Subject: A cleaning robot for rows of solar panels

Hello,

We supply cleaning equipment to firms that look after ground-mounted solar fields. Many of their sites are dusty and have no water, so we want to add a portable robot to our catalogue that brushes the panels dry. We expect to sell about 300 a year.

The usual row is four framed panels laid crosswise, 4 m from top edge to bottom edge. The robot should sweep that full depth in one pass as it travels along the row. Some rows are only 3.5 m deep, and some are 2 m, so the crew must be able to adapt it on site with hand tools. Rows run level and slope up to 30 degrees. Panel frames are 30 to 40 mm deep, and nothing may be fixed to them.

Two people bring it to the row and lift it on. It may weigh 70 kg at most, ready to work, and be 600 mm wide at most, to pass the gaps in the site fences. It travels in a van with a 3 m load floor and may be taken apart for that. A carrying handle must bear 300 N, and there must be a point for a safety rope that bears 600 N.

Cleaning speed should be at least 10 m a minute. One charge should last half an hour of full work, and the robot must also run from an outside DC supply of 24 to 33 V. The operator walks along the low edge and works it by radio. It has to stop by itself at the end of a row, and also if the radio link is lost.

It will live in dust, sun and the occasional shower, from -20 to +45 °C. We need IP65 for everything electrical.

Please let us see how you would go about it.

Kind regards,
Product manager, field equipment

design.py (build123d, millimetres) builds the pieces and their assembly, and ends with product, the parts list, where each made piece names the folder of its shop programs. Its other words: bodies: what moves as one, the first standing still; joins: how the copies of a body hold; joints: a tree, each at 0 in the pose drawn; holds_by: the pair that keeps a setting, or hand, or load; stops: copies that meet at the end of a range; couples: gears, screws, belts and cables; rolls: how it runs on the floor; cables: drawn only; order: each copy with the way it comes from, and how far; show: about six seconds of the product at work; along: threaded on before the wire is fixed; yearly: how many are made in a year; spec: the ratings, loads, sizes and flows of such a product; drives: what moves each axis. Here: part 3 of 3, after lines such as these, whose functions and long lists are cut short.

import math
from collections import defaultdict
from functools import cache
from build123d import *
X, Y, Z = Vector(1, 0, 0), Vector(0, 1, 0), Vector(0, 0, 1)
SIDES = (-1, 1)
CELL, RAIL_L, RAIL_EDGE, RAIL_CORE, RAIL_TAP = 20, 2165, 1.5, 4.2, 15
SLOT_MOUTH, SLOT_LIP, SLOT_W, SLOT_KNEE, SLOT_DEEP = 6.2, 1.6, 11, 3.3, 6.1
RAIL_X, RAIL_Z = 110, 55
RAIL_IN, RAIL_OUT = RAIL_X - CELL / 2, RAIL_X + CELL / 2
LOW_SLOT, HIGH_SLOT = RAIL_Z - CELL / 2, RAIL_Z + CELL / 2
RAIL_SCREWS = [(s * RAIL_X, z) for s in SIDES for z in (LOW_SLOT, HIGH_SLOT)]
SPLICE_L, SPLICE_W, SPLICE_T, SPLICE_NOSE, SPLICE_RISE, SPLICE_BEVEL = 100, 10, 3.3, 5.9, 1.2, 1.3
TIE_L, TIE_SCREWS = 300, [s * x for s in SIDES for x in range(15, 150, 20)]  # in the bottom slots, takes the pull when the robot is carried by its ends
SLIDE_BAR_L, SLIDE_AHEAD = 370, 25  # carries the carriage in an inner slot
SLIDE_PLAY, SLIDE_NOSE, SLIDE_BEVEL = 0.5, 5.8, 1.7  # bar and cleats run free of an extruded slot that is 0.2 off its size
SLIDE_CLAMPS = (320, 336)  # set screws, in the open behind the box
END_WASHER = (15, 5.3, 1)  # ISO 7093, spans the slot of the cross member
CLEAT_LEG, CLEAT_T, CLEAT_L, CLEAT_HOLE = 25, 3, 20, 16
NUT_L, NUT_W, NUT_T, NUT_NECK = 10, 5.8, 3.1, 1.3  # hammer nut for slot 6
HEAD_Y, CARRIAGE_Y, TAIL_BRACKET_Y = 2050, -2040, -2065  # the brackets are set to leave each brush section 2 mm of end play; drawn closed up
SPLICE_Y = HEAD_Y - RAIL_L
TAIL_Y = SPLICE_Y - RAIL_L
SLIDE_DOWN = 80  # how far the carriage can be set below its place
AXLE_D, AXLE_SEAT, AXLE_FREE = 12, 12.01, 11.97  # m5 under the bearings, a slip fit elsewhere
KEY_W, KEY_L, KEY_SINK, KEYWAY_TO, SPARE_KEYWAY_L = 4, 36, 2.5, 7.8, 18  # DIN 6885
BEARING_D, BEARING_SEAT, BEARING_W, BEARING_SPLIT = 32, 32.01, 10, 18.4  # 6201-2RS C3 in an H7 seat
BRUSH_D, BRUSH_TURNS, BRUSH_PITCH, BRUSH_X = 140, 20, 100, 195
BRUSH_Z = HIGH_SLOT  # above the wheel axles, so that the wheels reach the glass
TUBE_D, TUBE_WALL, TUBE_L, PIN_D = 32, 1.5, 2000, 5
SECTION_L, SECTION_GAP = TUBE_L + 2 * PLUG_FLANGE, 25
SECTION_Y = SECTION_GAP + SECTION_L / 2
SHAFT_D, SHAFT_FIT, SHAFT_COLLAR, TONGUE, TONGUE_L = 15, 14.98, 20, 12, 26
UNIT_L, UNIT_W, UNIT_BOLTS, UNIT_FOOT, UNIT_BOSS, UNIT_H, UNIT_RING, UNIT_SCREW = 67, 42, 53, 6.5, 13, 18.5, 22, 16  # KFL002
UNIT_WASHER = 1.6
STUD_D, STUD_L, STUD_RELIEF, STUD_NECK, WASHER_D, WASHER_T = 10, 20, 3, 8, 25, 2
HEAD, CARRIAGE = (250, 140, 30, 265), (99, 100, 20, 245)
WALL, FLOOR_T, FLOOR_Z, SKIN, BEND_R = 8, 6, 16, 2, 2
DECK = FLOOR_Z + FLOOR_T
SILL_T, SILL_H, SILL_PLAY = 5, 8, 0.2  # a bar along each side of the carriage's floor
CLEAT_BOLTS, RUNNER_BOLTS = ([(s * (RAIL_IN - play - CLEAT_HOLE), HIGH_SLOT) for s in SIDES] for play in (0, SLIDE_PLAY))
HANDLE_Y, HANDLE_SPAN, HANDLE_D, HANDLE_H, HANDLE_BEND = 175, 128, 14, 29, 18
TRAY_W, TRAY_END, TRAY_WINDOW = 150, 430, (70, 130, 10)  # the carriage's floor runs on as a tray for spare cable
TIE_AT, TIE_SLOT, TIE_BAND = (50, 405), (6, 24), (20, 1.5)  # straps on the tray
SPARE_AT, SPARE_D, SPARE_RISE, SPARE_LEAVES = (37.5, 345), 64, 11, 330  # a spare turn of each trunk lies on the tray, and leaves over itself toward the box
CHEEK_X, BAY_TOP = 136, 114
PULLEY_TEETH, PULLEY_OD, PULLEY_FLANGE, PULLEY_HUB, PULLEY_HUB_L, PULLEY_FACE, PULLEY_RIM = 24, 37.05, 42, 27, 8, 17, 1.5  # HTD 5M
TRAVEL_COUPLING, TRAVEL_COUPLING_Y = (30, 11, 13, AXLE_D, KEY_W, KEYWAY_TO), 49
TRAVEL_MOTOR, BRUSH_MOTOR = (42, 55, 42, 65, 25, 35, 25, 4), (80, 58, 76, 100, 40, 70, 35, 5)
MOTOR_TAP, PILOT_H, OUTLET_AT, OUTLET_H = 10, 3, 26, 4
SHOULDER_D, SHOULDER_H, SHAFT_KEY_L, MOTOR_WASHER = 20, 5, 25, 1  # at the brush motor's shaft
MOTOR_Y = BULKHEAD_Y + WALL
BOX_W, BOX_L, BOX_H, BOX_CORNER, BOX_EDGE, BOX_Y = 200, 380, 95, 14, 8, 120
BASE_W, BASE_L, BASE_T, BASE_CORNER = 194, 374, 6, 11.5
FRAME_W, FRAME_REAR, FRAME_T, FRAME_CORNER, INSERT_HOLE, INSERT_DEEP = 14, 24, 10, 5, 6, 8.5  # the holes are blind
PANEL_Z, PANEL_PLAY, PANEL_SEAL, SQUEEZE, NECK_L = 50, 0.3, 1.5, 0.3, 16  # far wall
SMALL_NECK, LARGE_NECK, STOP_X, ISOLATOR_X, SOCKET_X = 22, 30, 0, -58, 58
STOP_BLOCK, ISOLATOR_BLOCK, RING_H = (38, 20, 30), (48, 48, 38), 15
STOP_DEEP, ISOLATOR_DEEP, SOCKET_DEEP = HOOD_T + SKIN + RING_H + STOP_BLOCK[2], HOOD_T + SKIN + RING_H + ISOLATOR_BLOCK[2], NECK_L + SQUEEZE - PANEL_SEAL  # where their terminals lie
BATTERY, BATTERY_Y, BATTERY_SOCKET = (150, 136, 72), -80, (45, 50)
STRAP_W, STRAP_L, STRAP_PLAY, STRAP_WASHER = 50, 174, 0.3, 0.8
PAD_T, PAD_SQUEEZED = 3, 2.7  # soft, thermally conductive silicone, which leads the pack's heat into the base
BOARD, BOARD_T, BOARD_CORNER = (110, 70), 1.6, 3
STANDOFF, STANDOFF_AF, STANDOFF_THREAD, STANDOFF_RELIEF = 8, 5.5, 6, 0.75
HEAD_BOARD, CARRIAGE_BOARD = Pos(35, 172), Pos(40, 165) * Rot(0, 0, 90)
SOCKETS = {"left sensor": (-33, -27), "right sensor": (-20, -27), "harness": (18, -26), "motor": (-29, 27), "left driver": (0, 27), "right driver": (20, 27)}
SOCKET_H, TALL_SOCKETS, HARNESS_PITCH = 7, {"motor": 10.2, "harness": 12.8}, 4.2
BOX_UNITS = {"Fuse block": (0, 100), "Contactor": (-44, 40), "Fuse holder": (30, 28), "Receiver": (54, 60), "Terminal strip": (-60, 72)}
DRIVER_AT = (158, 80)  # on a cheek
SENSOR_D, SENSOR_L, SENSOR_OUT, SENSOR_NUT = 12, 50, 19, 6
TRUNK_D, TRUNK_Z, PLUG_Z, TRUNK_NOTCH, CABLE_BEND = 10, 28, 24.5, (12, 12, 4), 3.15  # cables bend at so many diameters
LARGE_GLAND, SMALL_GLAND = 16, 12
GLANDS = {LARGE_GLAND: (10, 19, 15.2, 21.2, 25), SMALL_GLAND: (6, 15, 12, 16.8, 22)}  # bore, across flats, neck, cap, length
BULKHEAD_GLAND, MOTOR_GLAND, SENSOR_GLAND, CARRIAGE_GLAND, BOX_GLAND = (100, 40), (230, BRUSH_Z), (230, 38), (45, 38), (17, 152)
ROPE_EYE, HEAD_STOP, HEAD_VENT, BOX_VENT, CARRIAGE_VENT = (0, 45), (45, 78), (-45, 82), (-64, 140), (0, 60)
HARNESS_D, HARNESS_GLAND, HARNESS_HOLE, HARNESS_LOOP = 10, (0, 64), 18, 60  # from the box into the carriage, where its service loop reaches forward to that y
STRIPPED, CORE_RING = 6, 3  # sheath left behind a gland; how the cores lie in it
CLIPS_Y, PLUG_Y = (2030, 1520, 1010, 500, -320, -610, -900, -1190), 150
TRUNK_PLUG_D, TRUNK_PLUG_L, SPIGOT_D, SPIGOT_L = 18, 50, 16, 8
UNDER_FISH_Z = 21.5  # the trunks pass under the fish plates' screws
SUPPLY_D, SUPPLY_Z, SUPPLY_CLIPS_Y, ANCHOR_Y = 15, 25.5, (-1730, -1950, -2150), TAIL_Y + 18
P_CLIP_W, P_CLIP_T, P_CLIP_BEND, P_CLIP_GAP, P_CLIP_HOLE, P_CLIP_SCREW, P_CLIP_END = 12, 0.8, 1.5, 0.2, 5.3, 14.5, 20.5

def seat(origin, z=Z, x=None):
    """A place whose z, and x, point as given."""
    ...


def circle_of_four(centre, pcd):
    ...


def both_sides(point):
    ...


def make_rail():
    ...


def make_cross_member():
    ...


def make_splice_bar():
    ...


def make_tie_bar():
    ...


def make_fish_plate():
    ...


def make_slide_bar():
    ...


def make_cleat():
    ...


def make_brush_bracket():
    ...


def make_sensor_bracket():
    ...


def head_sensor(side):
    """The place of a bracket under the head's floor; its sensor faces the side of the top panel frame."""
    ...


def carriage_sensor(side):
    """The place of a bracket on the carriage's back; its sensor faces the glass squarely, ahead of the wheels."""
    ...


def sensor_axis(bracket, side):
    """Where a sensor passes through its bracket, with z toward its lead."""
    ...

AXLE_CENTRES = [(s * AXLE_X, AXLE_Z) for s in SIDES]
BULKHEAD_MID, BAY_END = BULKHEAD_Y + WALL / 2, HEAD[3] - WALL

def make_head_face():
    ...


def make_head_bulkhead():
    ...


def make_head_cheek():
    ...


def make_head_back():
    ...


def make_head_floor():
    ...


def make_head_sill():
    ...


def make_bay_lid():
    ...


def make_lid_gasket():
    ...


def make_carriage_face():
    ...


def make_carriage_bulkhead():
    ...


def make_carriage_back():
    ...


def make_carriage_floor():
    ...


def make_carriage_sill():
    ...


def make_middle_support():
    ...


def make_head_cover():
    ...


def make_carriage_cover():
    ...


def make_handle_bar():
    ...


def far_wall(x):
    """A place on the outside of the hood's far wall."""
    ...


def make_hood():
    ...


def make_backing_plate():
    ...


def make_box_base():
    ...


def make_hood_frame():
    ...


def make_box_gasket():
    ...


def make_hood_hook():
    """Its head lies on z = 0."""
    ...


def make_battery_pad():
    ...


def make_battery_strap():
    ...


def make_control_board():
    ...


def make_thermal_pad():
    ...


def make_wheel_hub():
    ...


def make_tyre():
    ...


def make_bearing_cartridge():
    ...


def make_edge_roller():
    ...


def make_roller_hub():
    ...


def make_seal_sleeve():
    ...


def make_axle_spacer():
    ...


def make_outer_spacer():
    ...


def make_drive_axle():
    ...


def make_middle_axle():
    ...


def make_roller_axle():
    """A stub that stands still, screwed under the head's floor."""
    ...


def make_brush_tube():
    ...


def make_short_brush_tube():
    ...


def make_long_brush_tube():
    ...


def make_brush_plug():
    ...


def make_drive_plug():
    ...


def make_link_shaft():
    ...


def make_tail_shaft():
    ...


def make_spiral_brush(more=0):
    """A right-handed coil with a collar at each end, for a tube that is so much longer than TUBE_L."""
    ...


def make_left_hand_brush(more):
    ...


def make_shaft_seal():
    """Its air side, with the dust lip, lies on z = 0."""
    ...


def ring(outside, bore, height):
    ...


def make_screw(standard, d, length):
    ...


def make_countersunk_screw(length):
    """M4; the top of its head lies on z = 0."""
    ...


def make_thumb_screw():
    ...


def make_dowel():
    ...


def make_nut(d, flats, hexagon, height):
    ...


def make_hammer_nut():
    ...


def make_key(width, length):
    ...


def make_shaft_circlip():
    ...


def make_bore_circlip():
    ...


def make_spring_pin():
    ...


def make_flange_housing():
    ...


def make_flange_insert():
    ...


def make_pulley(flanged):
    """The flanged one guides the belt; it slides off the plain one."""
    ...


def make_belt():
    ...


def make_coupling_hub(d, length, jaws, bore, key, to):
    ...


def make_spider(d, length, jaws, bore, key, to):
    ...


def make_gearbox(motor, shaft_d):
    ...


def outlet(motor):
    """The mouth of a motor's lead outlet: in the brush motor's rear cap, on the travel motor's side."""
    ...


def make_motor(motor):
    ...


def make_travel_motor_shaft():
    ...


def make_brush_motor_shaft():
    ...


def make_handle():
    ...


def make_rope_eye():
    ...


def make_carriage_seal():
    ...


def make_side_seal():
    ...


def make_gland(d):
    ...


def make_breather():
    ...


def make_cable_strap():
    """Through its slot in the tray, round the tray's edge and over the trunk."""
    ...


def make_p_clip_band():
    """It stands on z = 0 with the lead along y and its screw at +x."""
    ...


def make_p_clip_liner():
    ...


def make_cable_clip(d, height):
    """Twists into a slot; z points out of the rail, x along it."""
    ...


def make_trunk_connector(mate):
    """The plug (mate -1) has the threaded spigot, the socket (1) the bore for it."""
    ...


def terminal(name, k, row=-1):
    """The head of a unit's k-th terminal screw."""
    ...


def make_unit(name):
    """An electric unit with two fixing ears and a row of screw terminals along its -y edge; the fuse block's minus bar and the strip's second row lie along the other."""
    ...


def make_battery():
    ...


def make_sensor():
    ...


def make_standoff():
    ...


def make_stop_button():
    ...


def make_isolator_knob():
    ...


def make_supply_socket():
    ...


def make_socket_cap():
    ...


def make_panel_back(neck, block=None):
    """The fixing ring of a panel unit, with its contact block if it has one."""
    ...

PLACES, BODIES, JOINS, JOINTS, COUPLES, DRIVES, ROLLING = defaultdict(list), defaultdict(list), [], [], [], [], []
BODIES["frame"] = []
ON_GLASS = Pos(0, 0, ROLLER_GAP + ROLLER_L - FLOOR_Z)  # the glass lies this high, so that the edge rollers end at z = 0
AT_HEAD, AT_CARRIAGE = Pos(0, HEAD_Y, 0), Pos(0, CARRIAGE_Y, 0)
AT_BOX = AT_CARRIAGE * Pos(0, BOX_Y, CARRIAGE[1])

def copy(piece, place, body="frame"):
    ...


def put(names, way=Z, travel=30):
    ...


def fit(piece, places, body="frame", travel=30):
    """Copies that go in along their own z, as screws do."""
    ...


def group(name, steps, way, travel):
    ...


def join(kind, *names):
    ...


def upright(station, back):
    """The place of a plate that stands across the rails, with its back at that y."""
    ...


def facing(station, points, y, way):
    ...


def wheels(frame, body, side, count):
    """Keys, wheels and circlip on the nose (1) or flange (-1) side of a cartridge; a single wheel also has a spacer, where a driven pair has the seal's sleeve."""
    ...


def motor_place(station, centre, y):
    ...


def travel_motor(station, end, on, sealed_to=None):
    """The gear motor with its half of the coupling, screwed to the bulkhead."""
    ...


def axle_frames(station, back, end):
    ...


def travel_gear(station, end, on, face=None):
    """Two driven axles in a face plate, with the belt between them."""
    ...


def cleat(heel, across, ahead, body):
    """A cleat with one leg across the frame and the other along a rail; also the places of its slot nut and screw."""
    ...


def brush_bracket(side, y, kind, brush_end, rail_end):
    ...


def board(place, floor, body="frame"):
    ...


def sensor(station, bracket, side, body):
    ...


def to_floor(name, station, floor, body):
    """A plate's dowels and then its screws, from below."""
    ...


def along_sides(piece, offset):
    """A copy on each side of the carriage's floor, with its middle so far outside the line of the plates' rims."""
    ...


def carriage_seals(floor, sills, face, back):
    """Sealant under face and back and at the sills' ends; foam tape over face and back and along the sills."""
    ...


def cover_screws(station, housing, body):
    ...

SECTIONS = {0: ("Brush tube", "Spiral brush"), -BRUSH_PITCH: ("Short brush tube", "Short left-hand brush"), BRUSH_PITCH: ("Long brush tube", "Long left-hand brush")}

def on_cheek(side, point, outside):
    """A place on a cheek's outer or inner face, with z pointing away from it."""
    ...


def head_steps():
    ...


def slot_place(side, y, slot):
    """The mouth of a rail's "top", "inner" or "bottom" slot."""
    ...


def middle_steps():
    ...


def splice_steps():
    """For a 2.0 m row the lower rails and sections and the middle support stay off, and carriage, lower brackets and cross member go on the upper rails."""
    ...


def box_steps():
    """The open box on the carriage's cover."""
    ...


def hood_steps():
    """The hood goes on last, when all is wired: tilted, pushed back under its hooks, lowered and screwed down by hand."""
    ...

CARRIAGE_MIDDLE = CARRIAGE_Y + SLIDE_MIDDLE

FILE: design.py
SLIDE_UP = SPLICE_Y - SPLICE_L / 2 - CARRIAGE_MIDDLE - SLIDE_BAR_L / 2


def runner(side):
    """A slide bar with its two cleats, screwed to the carriage's face and back."""
    body, heel = "carriage", side * (RAIL_IN - SLIDE_PLAY)
    steps, screws = [put(copy("Slide bar", slot_place(side, CARRIAGE_MIDDLE, "inner") * Pos(0, 0, -SLOT_LIP), body))], []
    for y, ahead in ((0, -Y), (CARRIAGE[3], Y)):
        name, _, screw = cleat((heel, CARRIAGE_Y + y, HIGH_SLOT), X * -side, ahead, body)
        steps += [put(name, X * -side), fit("Button screw M5x8", [screw], body)]
        screws.append(fit("Screw M5x10", facing(AT_CARRIAGE, [RUNNER_BOLTS[side > 0]], y + ahead.Y * CLEAT_T, ahead), body))
    return group(steps[0]["put"][0], steps, X * side, 40) + screws


def carriage_steps():
    body = "carriage"
    face, back = copy("Carriage face", upright(AT_CARRIAGE, WALL), body), copy("Carriage back", upright(AT_CARRIAGE, CARRIAGE[3]), body)
    wall, deck = copy("Carriage bulkhead", upright(AT_CARRIAGE, MOTOR_Y), body), copy("Carriage floor", AT_CARRIAGE * Pos(0, 0, FLOOR_Z), body)
    sills = along_sides("Carriage sill", -SILL_T / 2)
    steps = [put(face), *travel_gear(AT_CARRIAGE, "bottom", body, face), *group("carriage floor", [put(deck), put(sills)], -Z, 30), *to_floor("Carriage face", AT_CARRIAGE, deck, body),
             *group("carriage motor", [put(wall), *travel_motor(AT_CARRIAGE, "bottom", body)], Y, 370), *to_floor("Carriage bulkhead", AT_CARRIAGE, deck, body),
             *board(AT_CARRIAGE * Pos(0, 0, DECK) * CARRIAGE_BOARD, deck, body)]
    rear = [put(back), *[fit(name, facing(AT_CARRIAGE, at, CARRIAGE[3], Y), body) for name, at in (("Small gland", both_sides(CARRIAGE_GLAND)), ("Breather", [CARRIAGE_VENT]))]]
    steps += [*group("carriage back", rear, Z, 100), *to_floor("Carriage back", AT_CARRIAGE, deck, body), *carriage_seals(deck, sills, face, back), *runner(-1), *runner(1),
              *[step for s in SIDES for step in sensor(AT_CARRIAGE, carriage_sensor, s, body)], *group("box", box_steps(), Z, 110), *cover_screws(AT_CARRIAGE, CARRIAGE, body)]
    for turn in (Rot(), Rot(0, 0, 180)):
        strap = copy("Cable strap", AT_CARRIAGE * Pos(0, TIE_AT[1], 0) * turn, body)
        join("tie", strap, deck)
        steps.append({"put": [strap], "in_place": "tied"})
    clamps = [fit("Set screw M5x8", [slot_place(s, CARRIAGE_Y + y, "inner") * Pos(0, 0, 8 - SLOT_DEEP) for y in SLIDE_CLAMPS], body) for s in SIDES]
    return group("carriage", steps, -Y, 700) + clamps


def supply_anchor():
    """The P-clip under the end of the right rail, with its loop inboard."""
    hole, legs = slot_place(1, ANCHOR_Y, "bottom"), 2 * P_CLIP_T + P_CLIP_GAP
    place = seat(hole.position - X * P_CLIP_SCREW, -Z, X)
    return [put(copy("Hammer nut", hole * Pos(0, 0, -SLOT_LIP)), -Y, 40), put([copy("P-clip band", place), copy("P-clip liner", place)], -Z),
            {"put": [copy("Washer M5", hole * Pos(0, 0, legs))], "path": [[0, 0, -1], [10, 0, -1], [10, 0, -30]]},  # in from the side, under the loop
            fit("Button screw M5x8", [hole * Pos(0, 0, legs + MOTOR_WASHER)])]


STOP_NUTS = []


def tail_steps():
    steps = []
    for side in SIDES:
        slot = slot_place(side, CARRIAGE_MIDDLE - SLIDE_BAR_L / 2 - SLIDE_DOWN - NUT_W / 2, "inner")
        STOP_NUTS.append(copy("Hammer nut", slot * Pos(0, 0, -SLOT_LIP)))
        steps += [put(STOP_NUTS[-1], -Y, 180), fit("Set screw M5x6", [slot * Pos(0, 0, 6 - SLOT_DEEP)]), *brush_bracket(side, TAIL_BRACKET_Y, "Tail shaft", -SECTION_Y - SECTION_L / 2, TAIL_Y)]
    for body, frame in axle_frames(AT_CARRIAGE, WALL, "bottom").items():
        steps += wheels(frame, body, 1, 2)
    return steps + [*supply_anchor(), put(copy("Cross member", seat((0, TAIL_Y - CELL / 2, RAIL_Z), X, Y)), -Y), fit("Large washer", facing(Pos(), RAIL_SCREWS, TAIL_Y - CELL, -Y)),
                    fit("Button screw M5x30", facing(Pos(), RAIL_SCREWS, TAIL_Y - CELL - END_WASHER[2], -Y), travel=40)]


ORDER = head_steps() + middle_steps() + splice_steps() + carriage_steps() + tail_steps() + hood_steps()


def copies(name, piece):
    return [place * piece for place in PLACES[name]]


if __name__ == "__main__":
    assembly = Compound(children=[
        *copies("Rail", make_rail()),  # Rail
        *copies("Cross member", make_cross_member()),  # Cross member
        *copies("Splice bar", make_splice_bar()),  # Splice bar
        *copies("Tie bar", make_tie_bar()),  # Tie bar
        *copies("Fish plate", make_fish_plate()),  # Fish plate
        *copies("Slide bar", make_slide_bar()),  # Slide bar
        *copies("Cleat", make_cleat()),  # Cleat
        *copies("Brush bracket", make_brush_bracket()),  # Brush bracket
        *copies("Sensor bracket", make_sensor_bracket()),  # Sensor bracket
        *copies("Middle support", make_middle_support()),  # Middle support
        *copies("Head face", make_head_face()),  # Head face
        *copies("Head bulkhead", make_head_bulkhead()),  # Head bulkhead
        *copies("Head cheek", make_head_cheek()),  # Head cheek
        *copies("Head back", make_head_back()),  # Head back
        *copies("Head floor", make_head_floor()),  # Head floor
        *copies("Head sill", make_head_sill()),  # Head sill
        *copies("Bay lid", make_bay_lid()),  # Bay lid
        *copies("Lid gasket", make_lid_gasket()),  # Lid gasket
        *copies("Head cover", make_head_cover()),  # Head cover
        *copies("Handle bar", make_handle_bar()),  # Handle bar
        *copies("Carriage face", make_carriage_face()),  # Carriage face
        *copies("Carriage bulkhead", make_carriage_bulkhead()),  # Carriage bulkhead
        *copies("Carriage back", make_carriage_back()),  # Carriage back

        *copies("Carriage floor", make_carriage_floor()),  # Carriage floor
        *copies("Carriage sill", make_carriage_sill()),  # Carriage sill
        *copies("Carriage cover", make_carriage_cover()),  # Carriage cover
        *copies("Box base", make_box_base()),  # Box base
        *copies("Hood", make_hood()),  # Hood
        *copies("Hood frame", make_hood_frame()),  # Hood frame
        *copies("Hood hook", make_hood_hook()),  # Hood hook
        *copies("Backing plate", make_backing_plate()),  # Backing plate
        *copies("Box gasket", make_box_gasket()),  # Box gasket
        *copies("Battery pad", make_battery_pad()),  # Battery pad
        *copies("Battery strap", make_battery_strap()),  # Battery strap
        *copies("Control board", make_control_board()),  # Control board
        *copies("Thermal pad", make_thermal_pad()),  # Thermal pad
        *copies("Wheel hub", make_wheel_hub()),  # Wheel hub
        *copies("Tyre", make_tyre()),  # Tyre
        *copies("Edge roller", make_edge_roller()),  # Edge roller
        *copies("Roller hub", make_roller_hub()),  # Roller hub
        *copies("Bearing cartridge", make_bearing_cartridge()),  # Bearing cartridge
        *copies("Axle spacer", make_axle_spacer()),  # Axle spacer
        *copies("Outer spacer", make_outer_spacer()),  # Outer spacer
        *copies("Seal sleeve", make_seal_sleeve()),  # Seal sleeve
        *copies("Drive axle", make_drive_axle()),  # Drive axle
        *copies("Middle axle", make_middle_axle()),  # Middle axle
        *copies("Roller axle", make_roller_axle()),  # Roller axle
        *copies("Brush tube", make_brush_tube()),  # Brush tube
        *copies("Short brush tube", make_short_brush_tube()),  # Short brush tube
        *copies("Long brush tube", make_long_brush_tube()),  # Long brush tube
        *copies("Brush plug", make_brush_plug()),  # Brush plug
        *copies("Drive plug", make_drive_plug()),  # Drive plug
        *copies("Link shaft", make_link_shaft()),  # Link shaft
        *copies("Tail shaft", make_tail_shaft()),  # Tail shaft
        *copies("Spiral brush", make_spiral_brush()),  # Spiral brush
        *copies("Short left-hand brush", make_left_hand_brush(-BRUSH_PITCH)),  # Short left-hand brush
        *copies("Long left-hand brush", make_left_hand_brush(BRUSH_PITCH)),  # Long left-hand brush
        *copies("Bearing inner ring", ring(BEARING_SPLIT, AXLE_D, BEARING_W)),  # Bearing inner ring
        *copies("Bearing outer ring", ring(BEARING_D, BEARING_SPLIT + 0.4, BEARING_W)),  # Bearing outer ring
        *copies("Shaft seal", make_shaft_seal()),  # Shaft seal
        *copies("Flange housing", make_flange_housing()),  # Flange housing
        *copies("Flange insert", make_flange_insert()),  # Flange insert
        *copies("Travel gearbox", make_gearbox(TRAVEL_MOTOR, AXLE_D)),  # Travel gearbox
        *copies("Travel motor", make_motor(TRAVEL_MOTOR)),  # Travel motor
        *copies("Travel motor shaft", make_travel_motor_shaft()),  # Travel motor shaft
        *copies("Brush gearbox", make_gearbox(BRUSH_MOTOR, SHOULDER_D)),  # Brush gearbox
        *copies("Brush motor", make_motor(BRUSH_MOTOR)),  # Brush motor
        *copies("Brush motor shaft", make_brush_motor_shaft()),  # Brush motor shaft
        *copies("Travel coupling hub", make_coupling_hub(*TRAVEL_COUPLING)),  # Travel coupling hub
        *copies("Travel coupling spider", make_spider(*TRAVEL_COUPLING)),  # Travel coupling spider
        *copies("Flanged pulley", make_pulley(True)),  # Flanged pulley
        *copies("Plain pulley", make_pulley(False)),  # Plain pulley
        *copies("Belt", make_belt()),  # Belt
        *copies("Handle", make_handle()),  # Handle
        *copies("Rope eye", make_rope_eye()),  # Rope eye
        *copies("Carriage seal", make_carriage_seal()),  # Carriage seal
        *copies("Carriage side seal", make_side_seal()),  # Carriage side seal
        *copies("Battery", make_battery()),  # Battery
        *copies("Brush driver", make_unit("Brush driver")),  # Brush driver
        *copies("Fuse block", make_unit("Fuse block")),  # Fuse block
        *copies("Contactor", make_unit("Contactor")),  # Contactor
        *copies("Fuse holder", make_unit("Fuse holder")),  # Fuse holder
        *copies("Receiver", make_unit("Receiver")),  # Receiver
        *copies("Terminal strip", make_unit("Terminal strip")),  # Terminal strip
        *copies("Stop button", make_stop_button()),  # Stop button
        *copies("Stop contacts", make_panel_back(SMALL_NECK, STOP_BLOCK)),  # Stop contacts
        *copies("Isolator knob", make_isolator_knob()),  # Isolator knob
        *copies("Isolator contacts", make_panel_back(SMALL_NECK, ISOLATOR_BLOCK)),  # Isolator contacts
        *copies("Supply socket", make_supply_socket()),  # Supply socket
        *copies("Socket ring", make_panel_back(LARGE_NECK)),  # Socket ring
        *copies("Socket cap", make_socket_cap()),  # Socket cap
        *copies("Socket seal", ring(38, LARGE_NECK, PANEL_SEAL)),  # Socket seal
        *copies("Panel seal", ring(28, SMALL_NECK, PANEL_SEAL)),  # Panel seal
        *copies("Row-end sensor", make_sensor()),  # Row-end sensor
        *copies("Sensor nut", make_nut(SENSOR_D, 18, SENSOR_NUT, SENSOR_NUT)),  # Sensor nut
        *copies("Cable gland", make_gland(LARGE_GLAND)),  # Cable gland
        *copies("Small gland", make_gland(SMALL_GLAND)),  # Small gland
        *copies("Breather", make_breather()),  # Breather
        *copies("Cable clip", make_cable_clip(TRUNK_D, TRUNK_Z)),  # Cable clip
        *copies("Plug clip", make_cable_clip(TRUNK_PLUG_D, PLUG_Z)),  # Plug clip
        *copies("Supply clip", make_cable_clip(SUPPLY_D, SUPPLY_Z)),  # Supply clip
        *copies("P-clip band", make_p_clip_band()),  # P-clip band
        *copies("P-clip liner", make_p_clip_liner()),  # P-clip liner
        *copies("Cable strap", make_cable_strap()),  # Cable strap
        *copies("Trunk socket", make_trunk_connector(1)),  # Trunk socket
        *copies("Trunk plug", make_trunk_connector(-1)),  # Trunk plug
        *copies("Standoff", make_standoff()),  # Standoff
        *copies("Insert M5", ring(INSERT_HOLE, 5, 8).mirror(Plane.XY)),  # Insert M5
        *copies("Thumb screw", make_thumb_screw()),  # Thumb screw
        *copies("Dowel", make_dowel()),  # Dowel
        *copies("Axle key", make_key(KEY_W, KEY_L)),  # Axle key
        *copies("Shaft circlip", make_shaft_circlip()),  # Shaft circlip
        *copies("Bore circlip", make_bore_circlip()),  # Bore circlip
        *copies("Spring pin", make_spring_pin()),  # Spring pin
        *copies("Hammer nut", make_hammer_nut()),  # Hammer nut
        *copies("Nut M5", make_nut(5, 8, 4.7, 4.7)),  # Nut M5
        *copies("Lock nut M10", make_nut(10, 16, 8.4, 11.4)),  # Lock nut M10
        *copies("Washer M4", ring(9, 4.3, STRAP_WASHER)),  # Washer M4
        *copies("Washer M5", ring(10, 5.3, MOTOR_WASHER)),  # Washer M5
        *copies("Washer M6", ring(12, 6.4, UNIT_WASHER)),  # Washer M6
        *copies("Large washer", ring(*END_WASHER)),  # Large washer
        *copies("Tail washer", ring(WASHER_D, STUD_D + 0.5, WASHER_T)),  # Tail washer
        *copies("Screw M3x6", make_screw("ISO4762", 3, 6)),  # Screw M3x6
        *copies("Screw M4x10", make_screw("ISO4762", 4, 10)),  # Screw M4x10
        *copies("Screw M4x16", make_screw("ISO4762", 4, 16)),  # Screw M4x16
        *copies("Screw M4x20", make_screw("ISO4762", 4, 20)),  # Screw M4x20
        *copies("Screw M5x10", make_screw("ISO4762", 5, 10)),  # Screw M5x10
        *copies("Screw M5x16", make_screw("ISO4762", 5, 16)),  # Screw M5x16
        *copies("Screw M5x20", make_screw("ISO4762", 5, 20)),  # Screw M5x20
        *copies("Screw M6x14", make_screw("ISO4762", 6, 14)),  # Screw M6x14
        *copies("Countersunk screw M4x16", make_countersunk_screw(16)),  # Countersunk screw M4x16
        *copies("Button screw M3x10", make_screw("ISO7380", 3, 10)),  # Button screw M3x10
        *copies("Button screw M4x8", make_screw("ISO7380", 4, 8)),  # Button screw M4x8
        *copies("Button screw M4x12", make_screw("ISO7380", 4, 12)),  # Button screw M4x12
        *copies("Button screw M4x16", make_screw("ISO7380", 4, 16)),  # Button screw M4x16
        *copies("Button screw M5x8", make_screw("ISO7380", 5, 8)),  # Button screw M5x8
        *copies("Button screw M5x10", make_screw("ISO7380", 5, 10)),  # Button screw M5x10
        *copies("Button screw M5x20", make_screw("ISO7380", 5, 20)),  # Button screw M5x20
        *copies("Button screw M5x30", make_screw("ISO7380", 5, 30)),  # Button screw M5x30
        *copies("Button screw M8x20", make_screw("ISO7380", 8, 20)),  # Button screw M8x20
        *copies("Set screw M4x5", make_screw("ISO4026", 4, 5)),  # Set screw M4x5
        *copies("Set screw M5x6", make_screw("ISO4026", 5, 6)),  # Set screw M5x6
        *copies("Set screw M5x8", make_screw("ISO4026", 5, 8)),  # Set screw M5x8
    ])


def thread(d, pitch, start, end, male=False):
    return {"male": male, "d": d, "pitch": pitch, "from": list(start), "to": list(end)}


def made(material, finish, *names):
    return {name: {"folder": name.lower().replace(" ", "_"), "material": material, "finish": finish} for name in names}


def bought(name, material, finish, grams, *threads, **more):
    return {"bought": name, "material": material, "finish": finish, "grams": grams, **({"threads": list(threads)} if threads else {}), **more}


def motor_taps(motor):
    return [thread(motor[7], {4: 0.7, 5: 0.8}[motor[7]], (*p, 0), (*p, -MOTOR_TAP)) for p in circle_of_four((0, 0), motor[5])]


def key_screw(keyway_to, outside, z):
    return thread(4, 0.7, (keyway_to, 0, z), (outside / 2, 0, z))


def run(body, station, *points):
    return [(body, (ON_GLASS * station * Pos(*p)).position) for p in points]


def cable(d, colour, *legs):
    """A cable along the corners of its legs, each corner rounded."""
    way = [point for leg in legs for point in leg]
    headings = [(b - a).normalized() for (_, a), (_, b) in zip(way, way[1:])]
    through = [(*way[0], headings[0])]
    for (body, corner), coming, going in zip(way[1:], headings, headings[1:]):
        radius, half = CABLE_BEND * d, math.radians(coming.get_angle(going)) / 2
        reach, crown = radius * math.tan(half), radius * (1 / math.cos(half) - 1)
        middle = [(body, corner + (going - coming).normalized() * crown, (going + coming).normalized())] if reach > 1.1 * radius else []
        through += [(body, corner - coming * reach, coming), *middle, (body, corner + going * reach, going)] if reach > 0.5 else [(body, corner, going)]
    through.append((*way[-1], headings[-1]))
    return {"d": d, "finish": colour + " rubber", "through": [[body, [round(v, 2) for v in p], [round(v, 3) for v in heading]] for body, p, heading in through]}


def lead(station, d, colour, start, leave, end, arrive, *corners):
    """A lead that leaves one terminal and arrives at another along those vectors."""
    return cable(d, colour, run("frame" if station is AT_HEAD else "carriage", station, start, start + leave, *corners, end + arrive, end))


def point_on(place, point=(0, 0, 0)):
    return (place * Pos(*point)).position


def socket(board_place, name, pole=0):
    """The top of a plug's socket on a board, so many poles from its middle."""
    x, y = SOCKETS[name]
    return point_on(Pos(0, 0, DECK + STANDOFF + BOARD_T) * board_place, (x + pole * HARNESS_PITCH, y, TALL_SOCKETS.get(name, SOCKET_H)))


def driver(side, k):
    """Terminals count from the face toward the back."""
    x, y, z = terminal("Brush driver", k)
    return point_on(on_cheek(side, DRIVER_AT, False), (side * x, y, z))


def box_unit(name, k, row=-1):
    return Vector(*BOX_UNITS[name], BASE_T) + terminal(name, k, row)


def wall_unit(x, across, depth, up=0):
    return point_on(far_wall(x), (across, -up, -depth))


def battery_pole(side):
    return Vector(BATTERY_SOCKET[0] + side * 11, BATTERY_Y + BATTERY[1] / 2 + 6, BASE_T + PAD_SQUEEZED + BATTERY_SOCKET[1])


def in_bundle(mouth, radius, angle):
    return point_on(mouth * Rot(0, 0, angle), (radius, 0, 0))


def head_mouth(side):
    """Where a trunk's sheath ends."""
    return seat((side * BULKHEAD_GLAND[0], MOTOR_Y + STRIPPED, BULKHEAD_GLAND[1]), Y, X * side)


def box_mouth(side):
    return Pos(side * BOX_GLAND[0], BOX_GLAND[1], WALL + STRIPPED)


def head_core(side, angle):
    return in_bundle(head_mouth(side), CORE_RING, angle * side)


def box_core(side, angle):
    return in_bundle(box_mouth(side), CORE_RING, angle)


def harness_mouth():
    return Pos(*HARNESS_GLAND, BASE_T + GLANDS[LARGE_GLAND][4] + STRIPPED)


def harness_core(angle):
    return in_bundle(harness_mouth(), CORE_RING, angle)


def sensor_tail(bracket, side):
    return point_on(sensor_axis(bracket, side), (0, 0, SENSOR_L - SENSOR_OUT))


def travel_outlet():
    return point_on(motor_place(Pos(), AXLE_CENTRES[0], MOTOR_Y) * outlet(TRAVEL_MOTOR))


def trunk_cables():
    """The spare turn is let out to set the carriage lower. For a shorter row the trunks are taken out of the last clips, and what is spare is coiled under the straps on the tray."""
    cables, gland_y, over = [], BOX_Y + BOX_GLAND[1], TRUNK_Z + SPARE_RISE
    (inner, outer), (near, far) = ([middle + t * SPARE_D / 2 for t in SIDES] for middle in SPARE_AT)
    on_tray = [(RAIL_X, TRAY_END + 70, TRUNK_Z), (outer, TRAY_END, TRUNK_Z), (outer, near, TRUNK_Z), (inner, near, TRUNK_Z), (inner, far, over), (outer, far, over),
               (outer, SPARE_LEAVES, over), (BOX_GLAND[0], gland_y, over)]
    for s in SIDES:
        x, mouth = s * RAIL_X, point_on(head_mouth(s))
        upper = run("frame", AT_HEAD, mouth, (mouth.X, 48, mouth.Z), (x, 22, TRUNK_Z))
        lower = run("carriage", AT_CARRIAGE, *[(s * across, y, z) for across, y, z in on_tray])
        above, below = ([(x, y, TRUNK_Z) for y in CLIPS_Y if t * (y - PLUG_Y) > 0] for t in (1, -1))
        plug = [[(x, PLUG_Y + t * reach, PLUG_Z) for reach in (TRUNK_PLUG_L, 2 * TRUNK_PLUG_L)] for t in (1, -1)]
        fish = [(x, SPLICE_Y - t * TIE_L / 2, UNDER_FISH_Z) for t in SIDES]
        cables += [cable(TRUNK_D, "black", upper, run("frame", Pos(), *above, *plug[0][::-1])),
                   cable(TRUNK_D, "black", run("frame", Pos(), *plug[1], *fish, *below), lower, run("carriage", AT_BOX, point_on(box_mouth(s))))]
    return cables


def carriage_cables():
    """The harness lies in a loop, so that cover and box lift 200 mm; its one latched plug is then in reach from the side."""
    top, end, bend = point_on(Pos(0, BOX_Y, CARRIAGE[1]) * harness_mouth()), socket(CARRIAGE_BOARD, "harness"), CABLE_BEND * HARNESS_D
    low, high = CARRIAGE[1] - SKIN - bend, end.Z + bend + 1
    leads = [(5, "black", travel_outlet(), Z * 17, socket(CARRIAGE_BOARD, "motor"), Z * 45),
             (HARNESS_D, "grey", top, Z * (low - top.Z), end, Z * (high - end.Z), (top.X, HARNESS_LOOP, low), (end.X, HARNESS_LOOP, high))]
    for s, name, height, lane in zip(SIDES, ("left", "right"), (56, 62), (-10, 84)):
        tail, plug, (x, z) = sensor_tail(carriage_sensor, s), socket(CARRIAGE_BOARD, name + " sensor"), CARRIAGE_GLAND
        behind, inside = CARRIAGE[3] + 42, CARRIAGE[3] - WALL - 10.5
        leads.append((3, "grey", tail, Z * 10, plug, Z * (height - plug.Z), (tail.X - s * 20, tail.Y, tail.Z + 10), (s * x, behind, z), (s * x, inside, z),
                      (lane, inside, height), (lane, plug.Y + 25, height)))
    return [lead(AT_CARRIAGE, *way) for way in leads]


def head_cables():
    leads = [(5, "black", travel_outlet(), Z * 42, socket(HEAD_BOARD, "motor"), Z * 9),
             (4, "grey", head_core(1, 135), Y * 9, socket(HEAD_BOARD, "harness", 2), Z * 22),
             (3, "grey", head_core(-1, 180), Y * 9, socket(HEAD_BOARD, "harness", -2), Z * 22, (-45, 121, 78))]
    for t in SIDES:
        contact = Vector(HEAD_STOP[0] + 10 * t, BAY_END - RING_H - STOP_BLOCK[2], HEAD_STOP[1])
        leads.append((2, "yellow", head_core(-1, 95 + 25 * t), Y * (22 - 2 * t), contact, -Y * (10 + 4 * t), (-55, 153 - 3 * t, 69)))
    leads.append((2, "yellow", contact + X * 2.5, -Y * 10, socket(HEAD_BOARD, "harness"), Z * 30))  # the loop's return, behind every stop, to the brake relay
    for s, name in zip(SIDES, ("left", "right")):
        inward, motor, phases = X * -s, point_on(motor_place(Pos(), (s * BRUSH_X, BRUSH_Z), WALL) * outlet(BRUSH_MOTOR)), driver(s, 9)
        to_gland = [(s * 222, 95, 20), (s * 222, 215, 20), (s * 200, *SENSOR_GLAND), (s * (CHEEK_X - 4), *SENSOR_GLAND)]
        leads += [(4, "red", head_core(s, 270), Y * 14, driver(s, 0), inward * 14),
                  (4, "black", head_core(s, 0), Y * 17, driver(s, 1), inward * 15),
                  (3, "grey", socket(HEAD_BOARD, name + " driver"), Z * 7, driver(s, 6), inward * 5),
                  (7, "black", motor, Y * (MOTOR_GLAND[0] - motor.Y), phases, inward * 30, (phases.X - s * 30, *MOTOR_GLAND)),
                  (3, "grey", sensor_tail(head_sensor, s), Y * 12, socket(HEAD_BOARD, name + " sensor"), Z * 11, *to_gland, *[(-47, 176, 71)] * (s < 0))]
    return [lead(AT_HEAD, *way) for way in leads]


def box_cables():
    """The leads to the hood have slack, so that it can stand on its far end behind the box."""
    leads = [
        # supply and drive rail
        (6.5, "red", wall_unit(ISOLATOR_X, -14, ISOLATOR_DEEP, 12), -Y * 41, battery_pole(1), Y * 46, (78, 152, 59)),
        (6.5, "red", wall_unit(ISOLATOR_X, 0, ISOLATOR_DEEP, 12), -Y * 29, wall_unit(SOCKET_X, -6, SOCKET_DEEP, 5), -Y * 12, (-17, 115, 69)),
        (6.5, "red", wall_unit(ISOLATOR_X, 14, ISOLATOR_DEEP, -12), -Y * 5, box_unit("Fuse holder", 1), Z * 26, (-46, -14, 94)),
        (6.5, "red", box_unit("Fuse holder", 0), Z * 17, box_unit("Contactor", 3), Z * 37),
        (6.5, "red", box_unit("Contactor", 2), Z * 34, box_unit("Fuse block", 0), Z * 16),
        (6.5, "black", battery_pole(-1), Y * 5, box_unit("Fuse block", 6, 1), Z * 19),
        (6.5, "black", wall_unit(SOCKET_X, 7, SOCKET_DEEP), -Y * 44, box_unit("Fuse block", 7, 1), Z * 61, (82, 12, 23)),
        (3, "red", wall_unit(SOCKET_X, -3, SOCKET_DEEP, -8), -Y * 25, battery_pole(0), Y * 22, (-10, 171, 79)),
        # trunks
        (4, "red", box_core(-1, 216), Z * 14, box_unit("Fuse block", 2), Z * 18),
        (4, "black", box_core(-1, 288), Z * 7, box_unit("Fuse block", 2, 1), Z * 18, (3, 140, 36)),
        (4, "red", box_core(1, 330), Z * 10, box_unit("Fuse block", 5), Z * 18),
        (4, "black", box_core(1, 210), Z * 5, box_unit("Fuse block", 4, 1), Z * 35),
        (4, "grey", box_core(1, 90), Z * 11, box_unit("Fuse block", 7), Z * 33),
        (3, "grey", box_core(-1, 72), Z * 20, box_unit("Terminal strip", 0, 1), Z * 11),
        # stop loop
        (2, "yellow", wall_unit(STOP_X, 10, STOP_DEEP), -Y * 26, box_unit("Receiver", 2), Z * 35, (-39, 33, 72)),
        (2, "yellow", wall_unit(STOP_X, -10, STOP_DEEP), -Y * 20, box_core(-1, 0), Z * 19, (-10, 70, 52), (-26, 70, 52)),
        (2, "yellow", box_core(-1, 144), Z * 14, box_unit("Contactor", 0), Z * 16),
        # harness
        (2, "red", harness_core(75), Z * 10, box_unit("Fuse block", 4), Z * 19),
        (2, "black", harness_core(120), Z * 8, box_unit("Fuse block", 3, 1), Z * 12),
        (3, "grey", harness_core(170), Z * 15, box_unit("Terminal strip", 0), Z * 12),
        (3, "blue", harness_core(230), Z * 10, box_unit("Contactor", 1), Z * 30),
        (2, "red", harness_core(285), Z * 8, box_unit("Fuse holder", 2), Z * 12),
        (3, "grey", harness_core(335), Z * 10, box_unit("Receiver", 0), Z * 29),
        (2, "yellow", harness_core(30), Z * 21, box_unit("Receiver", 1), Z * 39)]
    return [lead(AT_BOX, *way) for way in leads]


WHITE = "#eeeeea paint"
TRAVEL_UNIT = "planetary gear motor 42 mm, 24 V 30 W, 3000 rpm, 75:1, 40 rpm, 5 N m, Hall encoder, sealed shaft"
BRUSH_UNIT = "brushless planetary gear motor 80 mm, 24 V 250 W, 3000 rpm, 10:1, 300 rpm, 7 N m, Hall sensors, thermal switch, IP65"
FLANGE_UNIT, STOP_UNIT = "self-aligning flange bearing unit KFL002, sealed, shaft 15", "emergency stop button 22 mm, 40 mm head, twist release, 1 NC, for walls to 8 mm, IP65"
BEARING_UNIT, P_CLIP_UNIT = "ball bearing 6201-2RS C3, 12 x 32 x 10, contact seals on both sides", "P-clip 15 mm, band 12 wide, rubber-lined steel, M5"
ISOLATOR_UNIT = "rotary changeover isolator switch 22 mm, battery - off - socket, 48 V 63 A, IP65"
SOCKET_UNIT = "panel socket 30 mm with screw cap, 2 poles 48 V 60 A for an outside supply and 1 pole 10 A for the charger, IP67"
TRUNK_UNIT = "keyed in-line connector, plug and socket, 2 x 40 A + 4 x 5 A, IP67, inserts with two coding positions"
NECK, NECK_RING = thread(SMALL_NECK, 1.5, (0, 0, 0), (0, 0, -NECK_L), True), thread(SMALL_NECK, 1.5, (0, 0, 0), (0, 0, 6))

product = {
    "name": "Twin-brush solar panel cleaning robot, 2 x 2.0 m",
    "yearly": 300,
    "pieces": {
        **made("aluminium 6063-T6", "aluminium", "Rail", "Cross member", "Cleat", "Head sill", "Carriage sill"),
        **made("aluminium 6061-T6", "aluminium", "Middle support", "Head bulkhead", "Head cheek", "Head floor", "Handle bar", "Carriage bulkhead", "Carriage floor", "Box base",
               "Wheel hub", "Bearing cartridge", "Axle spacer", "Outer spacer", "Brush plug", "Drive plug", "Hood hook", "Roller hub"),
        **made("aluminium 6061-T6", WHITE, "Head face", "Head back", "Carriage face", "Carriage back"),
        **made("aluminium 5052-H32", WHITE, "Head cover", "Carriage cover"),
        **made("aluminium 5052-H32", "aluminium", "Battery strap", "Bay lid", "Backing plate"),
        **made("steel C45", "zinc steel", "Splice bar", "Tie bar", "Fish plate", "Slide bar"),
        **made("stainless steel 304", "stainless steel", "Brush bracket", "Brush tube", "Short brush tube", "Long brush tube", "Sensor bracket"),
        **made("stainless steel 420", "stainless steel", "Seal sleeve"),
        **made("stainless steel 303", "stainless steel", "Drive axle", "Middle axle", "Roller axle", "Link shaft", "Tail shaft"),
        **made("ASA", "#eeeeea plastic", "Hood", "Hood frame"),
        **made("acetal (POM)", "black plastic", "Edge roller"),
        **made("foam", "black rubber", "Box gasket", "Lid gasket"),
        **made("silicone", "grey rubber", "Battery pad", "Thermal pad"),
        **made("TPU", "#d2b06c plastic", "Tyre"),
        **made("FR4", "green", "Control board"),
        **{coil: bought(f"spiral strip brush coil 140 x {TUBE_L + more}, bore 32, pitch 100, {'left' if more else 'right'} hand, 0.3 mm PVC filament", "PVC bristles", "#17151a plastic",
                        round(0.7 * (TUBE_L + more)), flexible=True)
           for more, (_, coil) in SECTIONS.items()},
        "Bearing inner ring": bought(BEARING_UNIT, "bearing steel", "steel", 12),
        "Bearing outer ring": bought(BEARING_UNIT, "bearing steel", "steel", 25),
        "Shaft seal": bought("rotary shaft seal 17 x 32 x 5, type AS with dust lip, nbr, stainless spring", "rubber NBR", "black rubber", 6),
        "Flange housing": bought(FLANGE_UNIT, "zinc", "zinc steel", 75),
        "Flange insert": bought(FLANGE_UNIT, "stainless steel", "stainless steel", 28, thread(4, 0.7, (0, SHAFT_D / 2, UNIT_SCREW), (0, UNIT_RING / 2, UNIT_SCREW))),
        "Travel gearbox": bought(TRAVEL_UNIT, "steel", "steel", 450, *motor_taps(TRAVEL_MOTOR)),
        "Travel motor": bought(TRAVEL_UNIT, "steel", "black paint", 400),
        "Travel motor shaft": bought(TRAVEL_UNIT, "steel C45", "steel", 30),
        "Brush gearbox": bought(BRUSH_UNIT, "steel", "steel", 1450, *motor_taps(BRUSH_MOTOR)),
        "Brush motor": bought(BRUSH_UNIT, "steel", "black paint", 1900),
        "Brush motor shaft": bought(BRUSH_UNIT, "steel C45", "steel", 55),
        "Travel coupling hub": bought("jaw coupling 30 x 35, bores 12 keyed, 12 N m", "aluminium", "aluminium", 24, key_screw(KEYWAY_TO, TRAVEL_COUPLING[0], TRAVEL_COUPLING[1] / 2)),
        "Travel coupling spider": bought("jaw coupling 30 x 35, bores 12 keyed, 12 N m", "TPU", "red plastic", 4),
        "Flanged pulley": bought("timing pulley HTD 5M, 24 teeth, 15 mm belt, two flanges, bore 12, keyway", "aluminium 6061", "aluminium", 59, key_screw(KEYWAY_TO, PULLEY_HUB, PULLEY_HUB_L / 2)),
        "Plain pulley": bought("timing pulley HTD 5M, 24 teeth, 15 mm belt, no flanges, bore 12, keyway", "aluminium 6061", "aluminium", 55, key_screw(KEYWAY_TO, PULLEY_HUB, PULLEY_HUB_L / 2)),
        "Belt": bought("timing belt HTD 5M, 15 wide, endless, 310 long, 62 teeth", "rubber", "black rubber", 16, flexible=True),
        "Handle": bought("bow handle, centres 128, M5 inserts", "PA6-GF30", "#3a3a44 plastic", 38, *[thread(5, 0.8, (s * HANDLE_SPAN / 2, 0, 0), (s * HANDLE_SPAN / 2, 0, 10)) for s in SIDES]),
        "Rope eye": bought("eye bolt DIN580 M8, 140 kg, stainless A2", "stainless steel", "stainless steel", 47, thread(8, 1.25, (0, 0, 0), (0, 0, -13), True)),
        "Carriage seal": bought("self-adhesive silicone foam tape 8 x 3, 340 long", "foam", "white", 3),
        "Carriage side seal": bought("self-adhesive silicone foam tape 8 x 3, 229 long", "foam", "white", 2),
        "Battery": bought("lithium-ion battery pack 8S7P in a metal case, 29.6 V 21 Ah, 40 A, 80 A peak, with protection board, thermistor, 80 A fuse, and a charge port behind a diode and a 10 A fuse",
                          "lithium cells", "blue paint", 2950),
        "Brush driver": bought("brushless motor driver 18-50 V 15 A, limited to 25 A peak, PWM speed input, 5 V output, top-entry clamp terminals", "aluminium", "black paint", 230),
        "Fuse block": bought("fuse block 58 V 80 A with minus bar, fuses 30 A, 30 A, 5 A and 5 A, top-entry clamp terminals to 10 mm2", "PA6", "grey plastic", 90),
        "Contactor": bought("DC contactor 48 V 80 A, coil 18-36 V 2 W, top-entry clamp terminals to 10 mm2", "PBT", "black plastic", 120),
        "Fuse holder": bought("twin fuse holder with a common terminal, 58 V fuses 60 A and 2 A, top-entry clamp terminals to 10 mm2", "PA6", "black plastic", 35),
        "Receiver": bought("radio remote receiver 433 MHz, 5 V, serial output, built-in aerial, with a 2 A stop relay that opens at the stop key or on loss of radio", "ABS", "dark grey plastic", 15),
        "Terminal strip": bought("feed-through terminal strip, 2 poles, top-entry clamp terminals 0.2 to 2.5 mm2", "PA6", "grey plastic", 10),
        "Stop button": bought(STOP_UNIT, "PA6", "red plastic", 28, NECK),
        "Stop contacts": bought(STOP_UNIT, "PA6", "grey plastic", 21, NECK_RING),
        "Isolator knob": bought(ISOLATOR_UNIT, "PA6", "black plastic", 25, NECK),
        "Isolator contacts": bought(ISOLATOR_UNIT, "PA6", "grey plastic", 130, NECK_RING),
        "Supply socket": bought(SOCKET_UNIT, "PA6", "black plastic", 45, thread(LARGE_NECK, 1.5, (0, 0, 0), (0, 0, -NECK_L), True), thread(32, 1.5, (0, 0, 3), (0, 0, 16), True)),
        "Socket ring": bought(SOCKET_UNIT, "PA6", "black plastic", 4, thread(LARGE_NECK, 1.5, (0, 0, 0), (0, 0, 6))),
        "Socket cap": bought(SOCKET_UNIT, "PA6", "black plastic", 7, thread(32, 1.5, (0, 0, 6), (0, 0, 16))),
        "Socket seal": bought("flat sealing washer 30 x 38 x 1.5, EPDM", "rubber EPDM", "black rubber", 0.7),
        "Panel seal": bought("flat sealing washer 22 x 28 x 1.5, EPDM", "rubber EPDM", "black rubber", 0.4),
        "Row-end sensor": bought("ultrasonic distance sensor M12 x 1, 10-36 V, 20-150 mm, 25 ms, temperature compensated, 4-20 mA, IP67", "brass", "nickel", 25, thread(SENSOR_D, 1, (0, 0, 0), (0, 0, SENSOR_L - 8), True)),
        "Sensor nut": {"bought": "ISO4035 M12x1"},
        "Cable gland": {"bought": "GLAND M16", "finish": "light grey plastic"},
        "Small gland": {"bought": "GLAND M12", "finish": "light grey plastic"},
        "Breather": bought("screw-in pressure vent M12 x 1.5 with a PTFE membrane, IP68", "PA6", "light grey plastic", 2, thread(SMALL_GLAND, 1.5, (0, 0, 0), (0, 0, -WALL), True)),
        "Cable strap": bought("hook-and-loop cable strap 20 x 250, rolled up on itself", "fabric", "black plastic", 3, flexible=True),
        "Cable clip": bought("twist-in cable clip for slot 6, cable 10 mm", "PA6", "grey plastic", 1),
        "Plug clip": bought("twist-in cable clip for slot 6, 18 mm", "PA6", "grey plastic", 2),
        "Supply clip": bought("twist-in cable clip for slot 6, cable 15 mm", "PA6", "grey plastic", 2),
        "P-clip band": bought(P_CLIP_UNIT, "zinc steel", "zinc steel", 6.6),
        "P-clip liner": bought(P_CLIP_UNIT, "rubber", "black rubber", 1.6, flexible=True),
        "Trunk socket": bought(TRUNK_UNIT, "PA6", "black plastic", 28, thread(SPIGOT_D, 1, (0, 0, 0), (0, 0, SPIGOT_L))),
        "Trunk plug": bought(TRUNK_UNIT, "PA6", "black plastic", 28, thread(SPIGOT_D, 1, (0, 0, 0), (0, 0, -SPIGOT_L), True)),
        "Standoff": bought("male-female hexagon standoff M3 x 8 + 6, 5.5 across flats, brass", "brass", "brass", 1.78,
                           thread(3, 0.5, (0, 0, -STANDOFF_RELIEF), (0, 0, -STANDOFF_THREAD), True), thread(3, 0.5, (0, 0, STANDOFF), (0, 0, STANDOFF - STANDOFF_THREAD))),
        "Insert M5": {"bought": "INSERT M5x8"},
        "Thumb screw": bought("knurled thumb screw M5 x 12, with collar, head 20 x 11.5", "stainless steel 303", "stainless steel", 15.7, thread(5, 0.8, (0, 0, 0), (0, 0, -12), True)),
        "Dowel": {"bought": "ISO2338 4x12"},
        "Axle key": bought("parallel key DIN6885 A 4 x 4 x 36", "stainless steel", "steel", 4.4),
        "Shaft circlip": bought("shaft circlip DIN 471 12 x 1, groove 11.5 x 1.1, stainless", "stainless spring steel", "stainless steel", 0.5, flexible=True),
        "Bore circlip": bought("bore circlip DIN 472 32 x 1.2, groove 33.7 x 1.3, stainless", "stainless spring steel", "stainless steel", 2.3, flexible=True),
        "Spring pin": bought("slotted spring pin ISO 8752 5 x 40, stainless", "stainless spring steel", "stainless steel", 3.7),
        "Hammer nut": bought("hammer nut for profile 20, slot 6, M5, steel", "mild steel", "zinc steel", 1, thread(5, 0.8, (0, 0, NUT_NECK), (0, 0, -NUT_T))),
        "Nut M5": {"bought": "ISO4032 M5"},
        "Lock nut M10": {"bought": "ISO7040 M10"},
        "Washer M4": {"bought": "ISO7089 M4"},
        "Washer M5": {"bought": "ISO7089 M5"},
        "Washer M6": {"bought": "ISO7089 M6"},
        "Large washer": bought("large washer ISO7093 M5, 15 x 1, stainless", "stainless steel", "stainless steel", 1.2),
        "Tail washer": bought("penny washer M10 x 25 x 2, stainless", "stainless steel", "stainless steel", 6.4),
        # Screws are set with a threadlocker, which also seals the through holes of the housings; those of covers, lid, hood, splice and the settings carry a nylon patch
        **{name: {"bought": f"{standard} {name.split()[-1]}", "finish": "stainless steel"}
           for kind, standard in (("Screw M", "ISO4762"), ("Countersunk screw", "ISO10642"), ("Button screw", "ISO7380"), ("Set screw", "ISO4026")) for name in PLACES if name.startswith(kind)},
    },
    "bodies": dict(BODIES),
    "joins": JOINS,
    "joints": [{"name": "length", "type": "slide", "on": "frame", "moves": "carriage", "at": list(ON_GLASS.position + Vector(0, CARRIAGE_Y, HIGH_SLOT)), "axis": [0, 1, 0], "range": [-SLIDE_DOWN, SLIDE_UP],
                "holds_by": ["Slide bar-1", "Rail-3"]}, *JOINTS],
    "stops": [{"joint": "length", "at": -SLIDE_DOWN, "between": ["Slide bar-1", STOP_NUTS[0]]}, {"joint": "length", "at": SLIDE_UP, "between": ["Slide bar-1", "Splice bar-1"]}],
    "couples": COUPLES,
    "drives": DRIVES,
    "rolls": {"along": [1, 0, 0], "wheels": ROLLING},

    # Electrics. Rails:
    #   supply, 24 to 33.6 V, 28 A rated and 56.4 A peak, in 10 mm2: battery or socket > 63 A changeover isolator > twin fuse holder. The two are never joined, and the socket's poles
    #     are dead unless a supply is plugged in; the charger's pole goes to the pack's own charge port, behind its diode.
    #   logic rail, 2 A fuse, 0.75 mm2: both boards, the sensors and the contactor's coil.
    #   drive rail, 60 A fuse: 80 A contactor > fuse block > a 30 A fuse for each brush driver, and a 5 A fuse for each board's bridge, in 0.75 mm2.
    #   5 V, 0.5 A: a converter on each board, for its controller, link, encoder and the receiver. One board serves both ends, so each has spare sockets; its lamp is for service.
    # Trunks, one under each rail, 2 x 4 mm2 + 4 x 0.75 mm2, stripped behind their glands. The thick pair feeds that side's brush driver through the 40 A plug.
    #   The right trunk's thin cores bring logic and drive rail and two returns to the head's board; the left one's are the RS-485 pair between the boards and the stop loop.
    #   The left plug and socket are wired with their inserts in coding position A, the right ones in B, so that neither plug enters the other side's socket.
    # Harness, 12 x 0.75 mm2, from the box through a gland to the carriage's board: both rails, two returns, the loop's feed, the coil's two ends, the RS-485 pair (by the terminal strip)
    #   and the receiver's three. On both boards these cores end in one keyed, latching 12-pole Mini-Fit plug, whose contacts take 0.2 to 0.8 mm2. The XH plugs take only the 0.25 mm2
    #   cores of the sensors' and drivers' leads.
    # Brush motors, 12.3 A rated and 25 A peak each: a driver each; phases, Hall sensors and thermal switch in the motor's 7 mm lead; speed, direction and fault in a 3 mm lead
    #   from optocouplers on the head's board, which that driver feeds, so that no motor current can return through the board. They turn opposite ways, so that their drags on the travel cancel.
    # Travel motors, 1.7 A rated and 3.2 A peak each: the 3.6 A bridge of the nearer board, on a 10 A socket; motor and encoder in one 5 mm lead.
    #   A relay on each board, whose coil hangs on the stop loop's return like the contactor's, lays its motor across 4.7 ohms as soon as the loop opens, and so brakes it with 3 A.
    # Row-end sensors, ultrasonic: analogue inputs of the nearer board, 3 mm leads. No echo, a covered face and a broken lead all read as the row's end. The head's pair stop the robot
    #   before an edge roller leaves the frame, and measure the skew, which the lower motor's speed takes out. The carriage's pair, on the other board, drop the contactor before a wheel
    #   leaves the glass. Receiver: serial input of the carriage's board.
    # Stop loop: logic rail > the receiver's stop relay > button on the box > button on the head > the coils of the contactor and of both brake relays. Each of the three contacts cuts
    #   the drive rail of all four motors without a controller. The carriage's board reads the loop, and keeps the coil off until the remote starts the robot anew.
    # A lead with several cores is drawn as one cable to one of its terminals; each core has its own pole
    "cables": trunk_cables() + head_cables() + carriage_cables() + box_cables(),
    "order": ORDER,
    "show": [{"move": {"length": 250}, "seconds": 1}, {"move": {"length": 0}, "seconds": 1},
             {"move": {"roll": 750, "left brush": 7200, "right brush": -7200, "left edge roller": -955, "right edge roller": -955}, "seconds": 4, "steady": True}],
    "spec": {"grams": 61000, "volts": 29.6, "watts": 560, "ip": 65,
             "loads": [{"on": "Handle-1", "newtons": 300, "way": [0, 0, 1]}, {"on": "Rope eye-1", "newtons": 600, "way": [0, 1, 0]},
                       *[{"on": roller, "newtons": 150, "way": [0, 1, 0]} for roller in ("Edge roller-1", "Edge roller-2")]]},  # carried by two; hung on its rope; hung on the edge rollers at 30 degrees
}
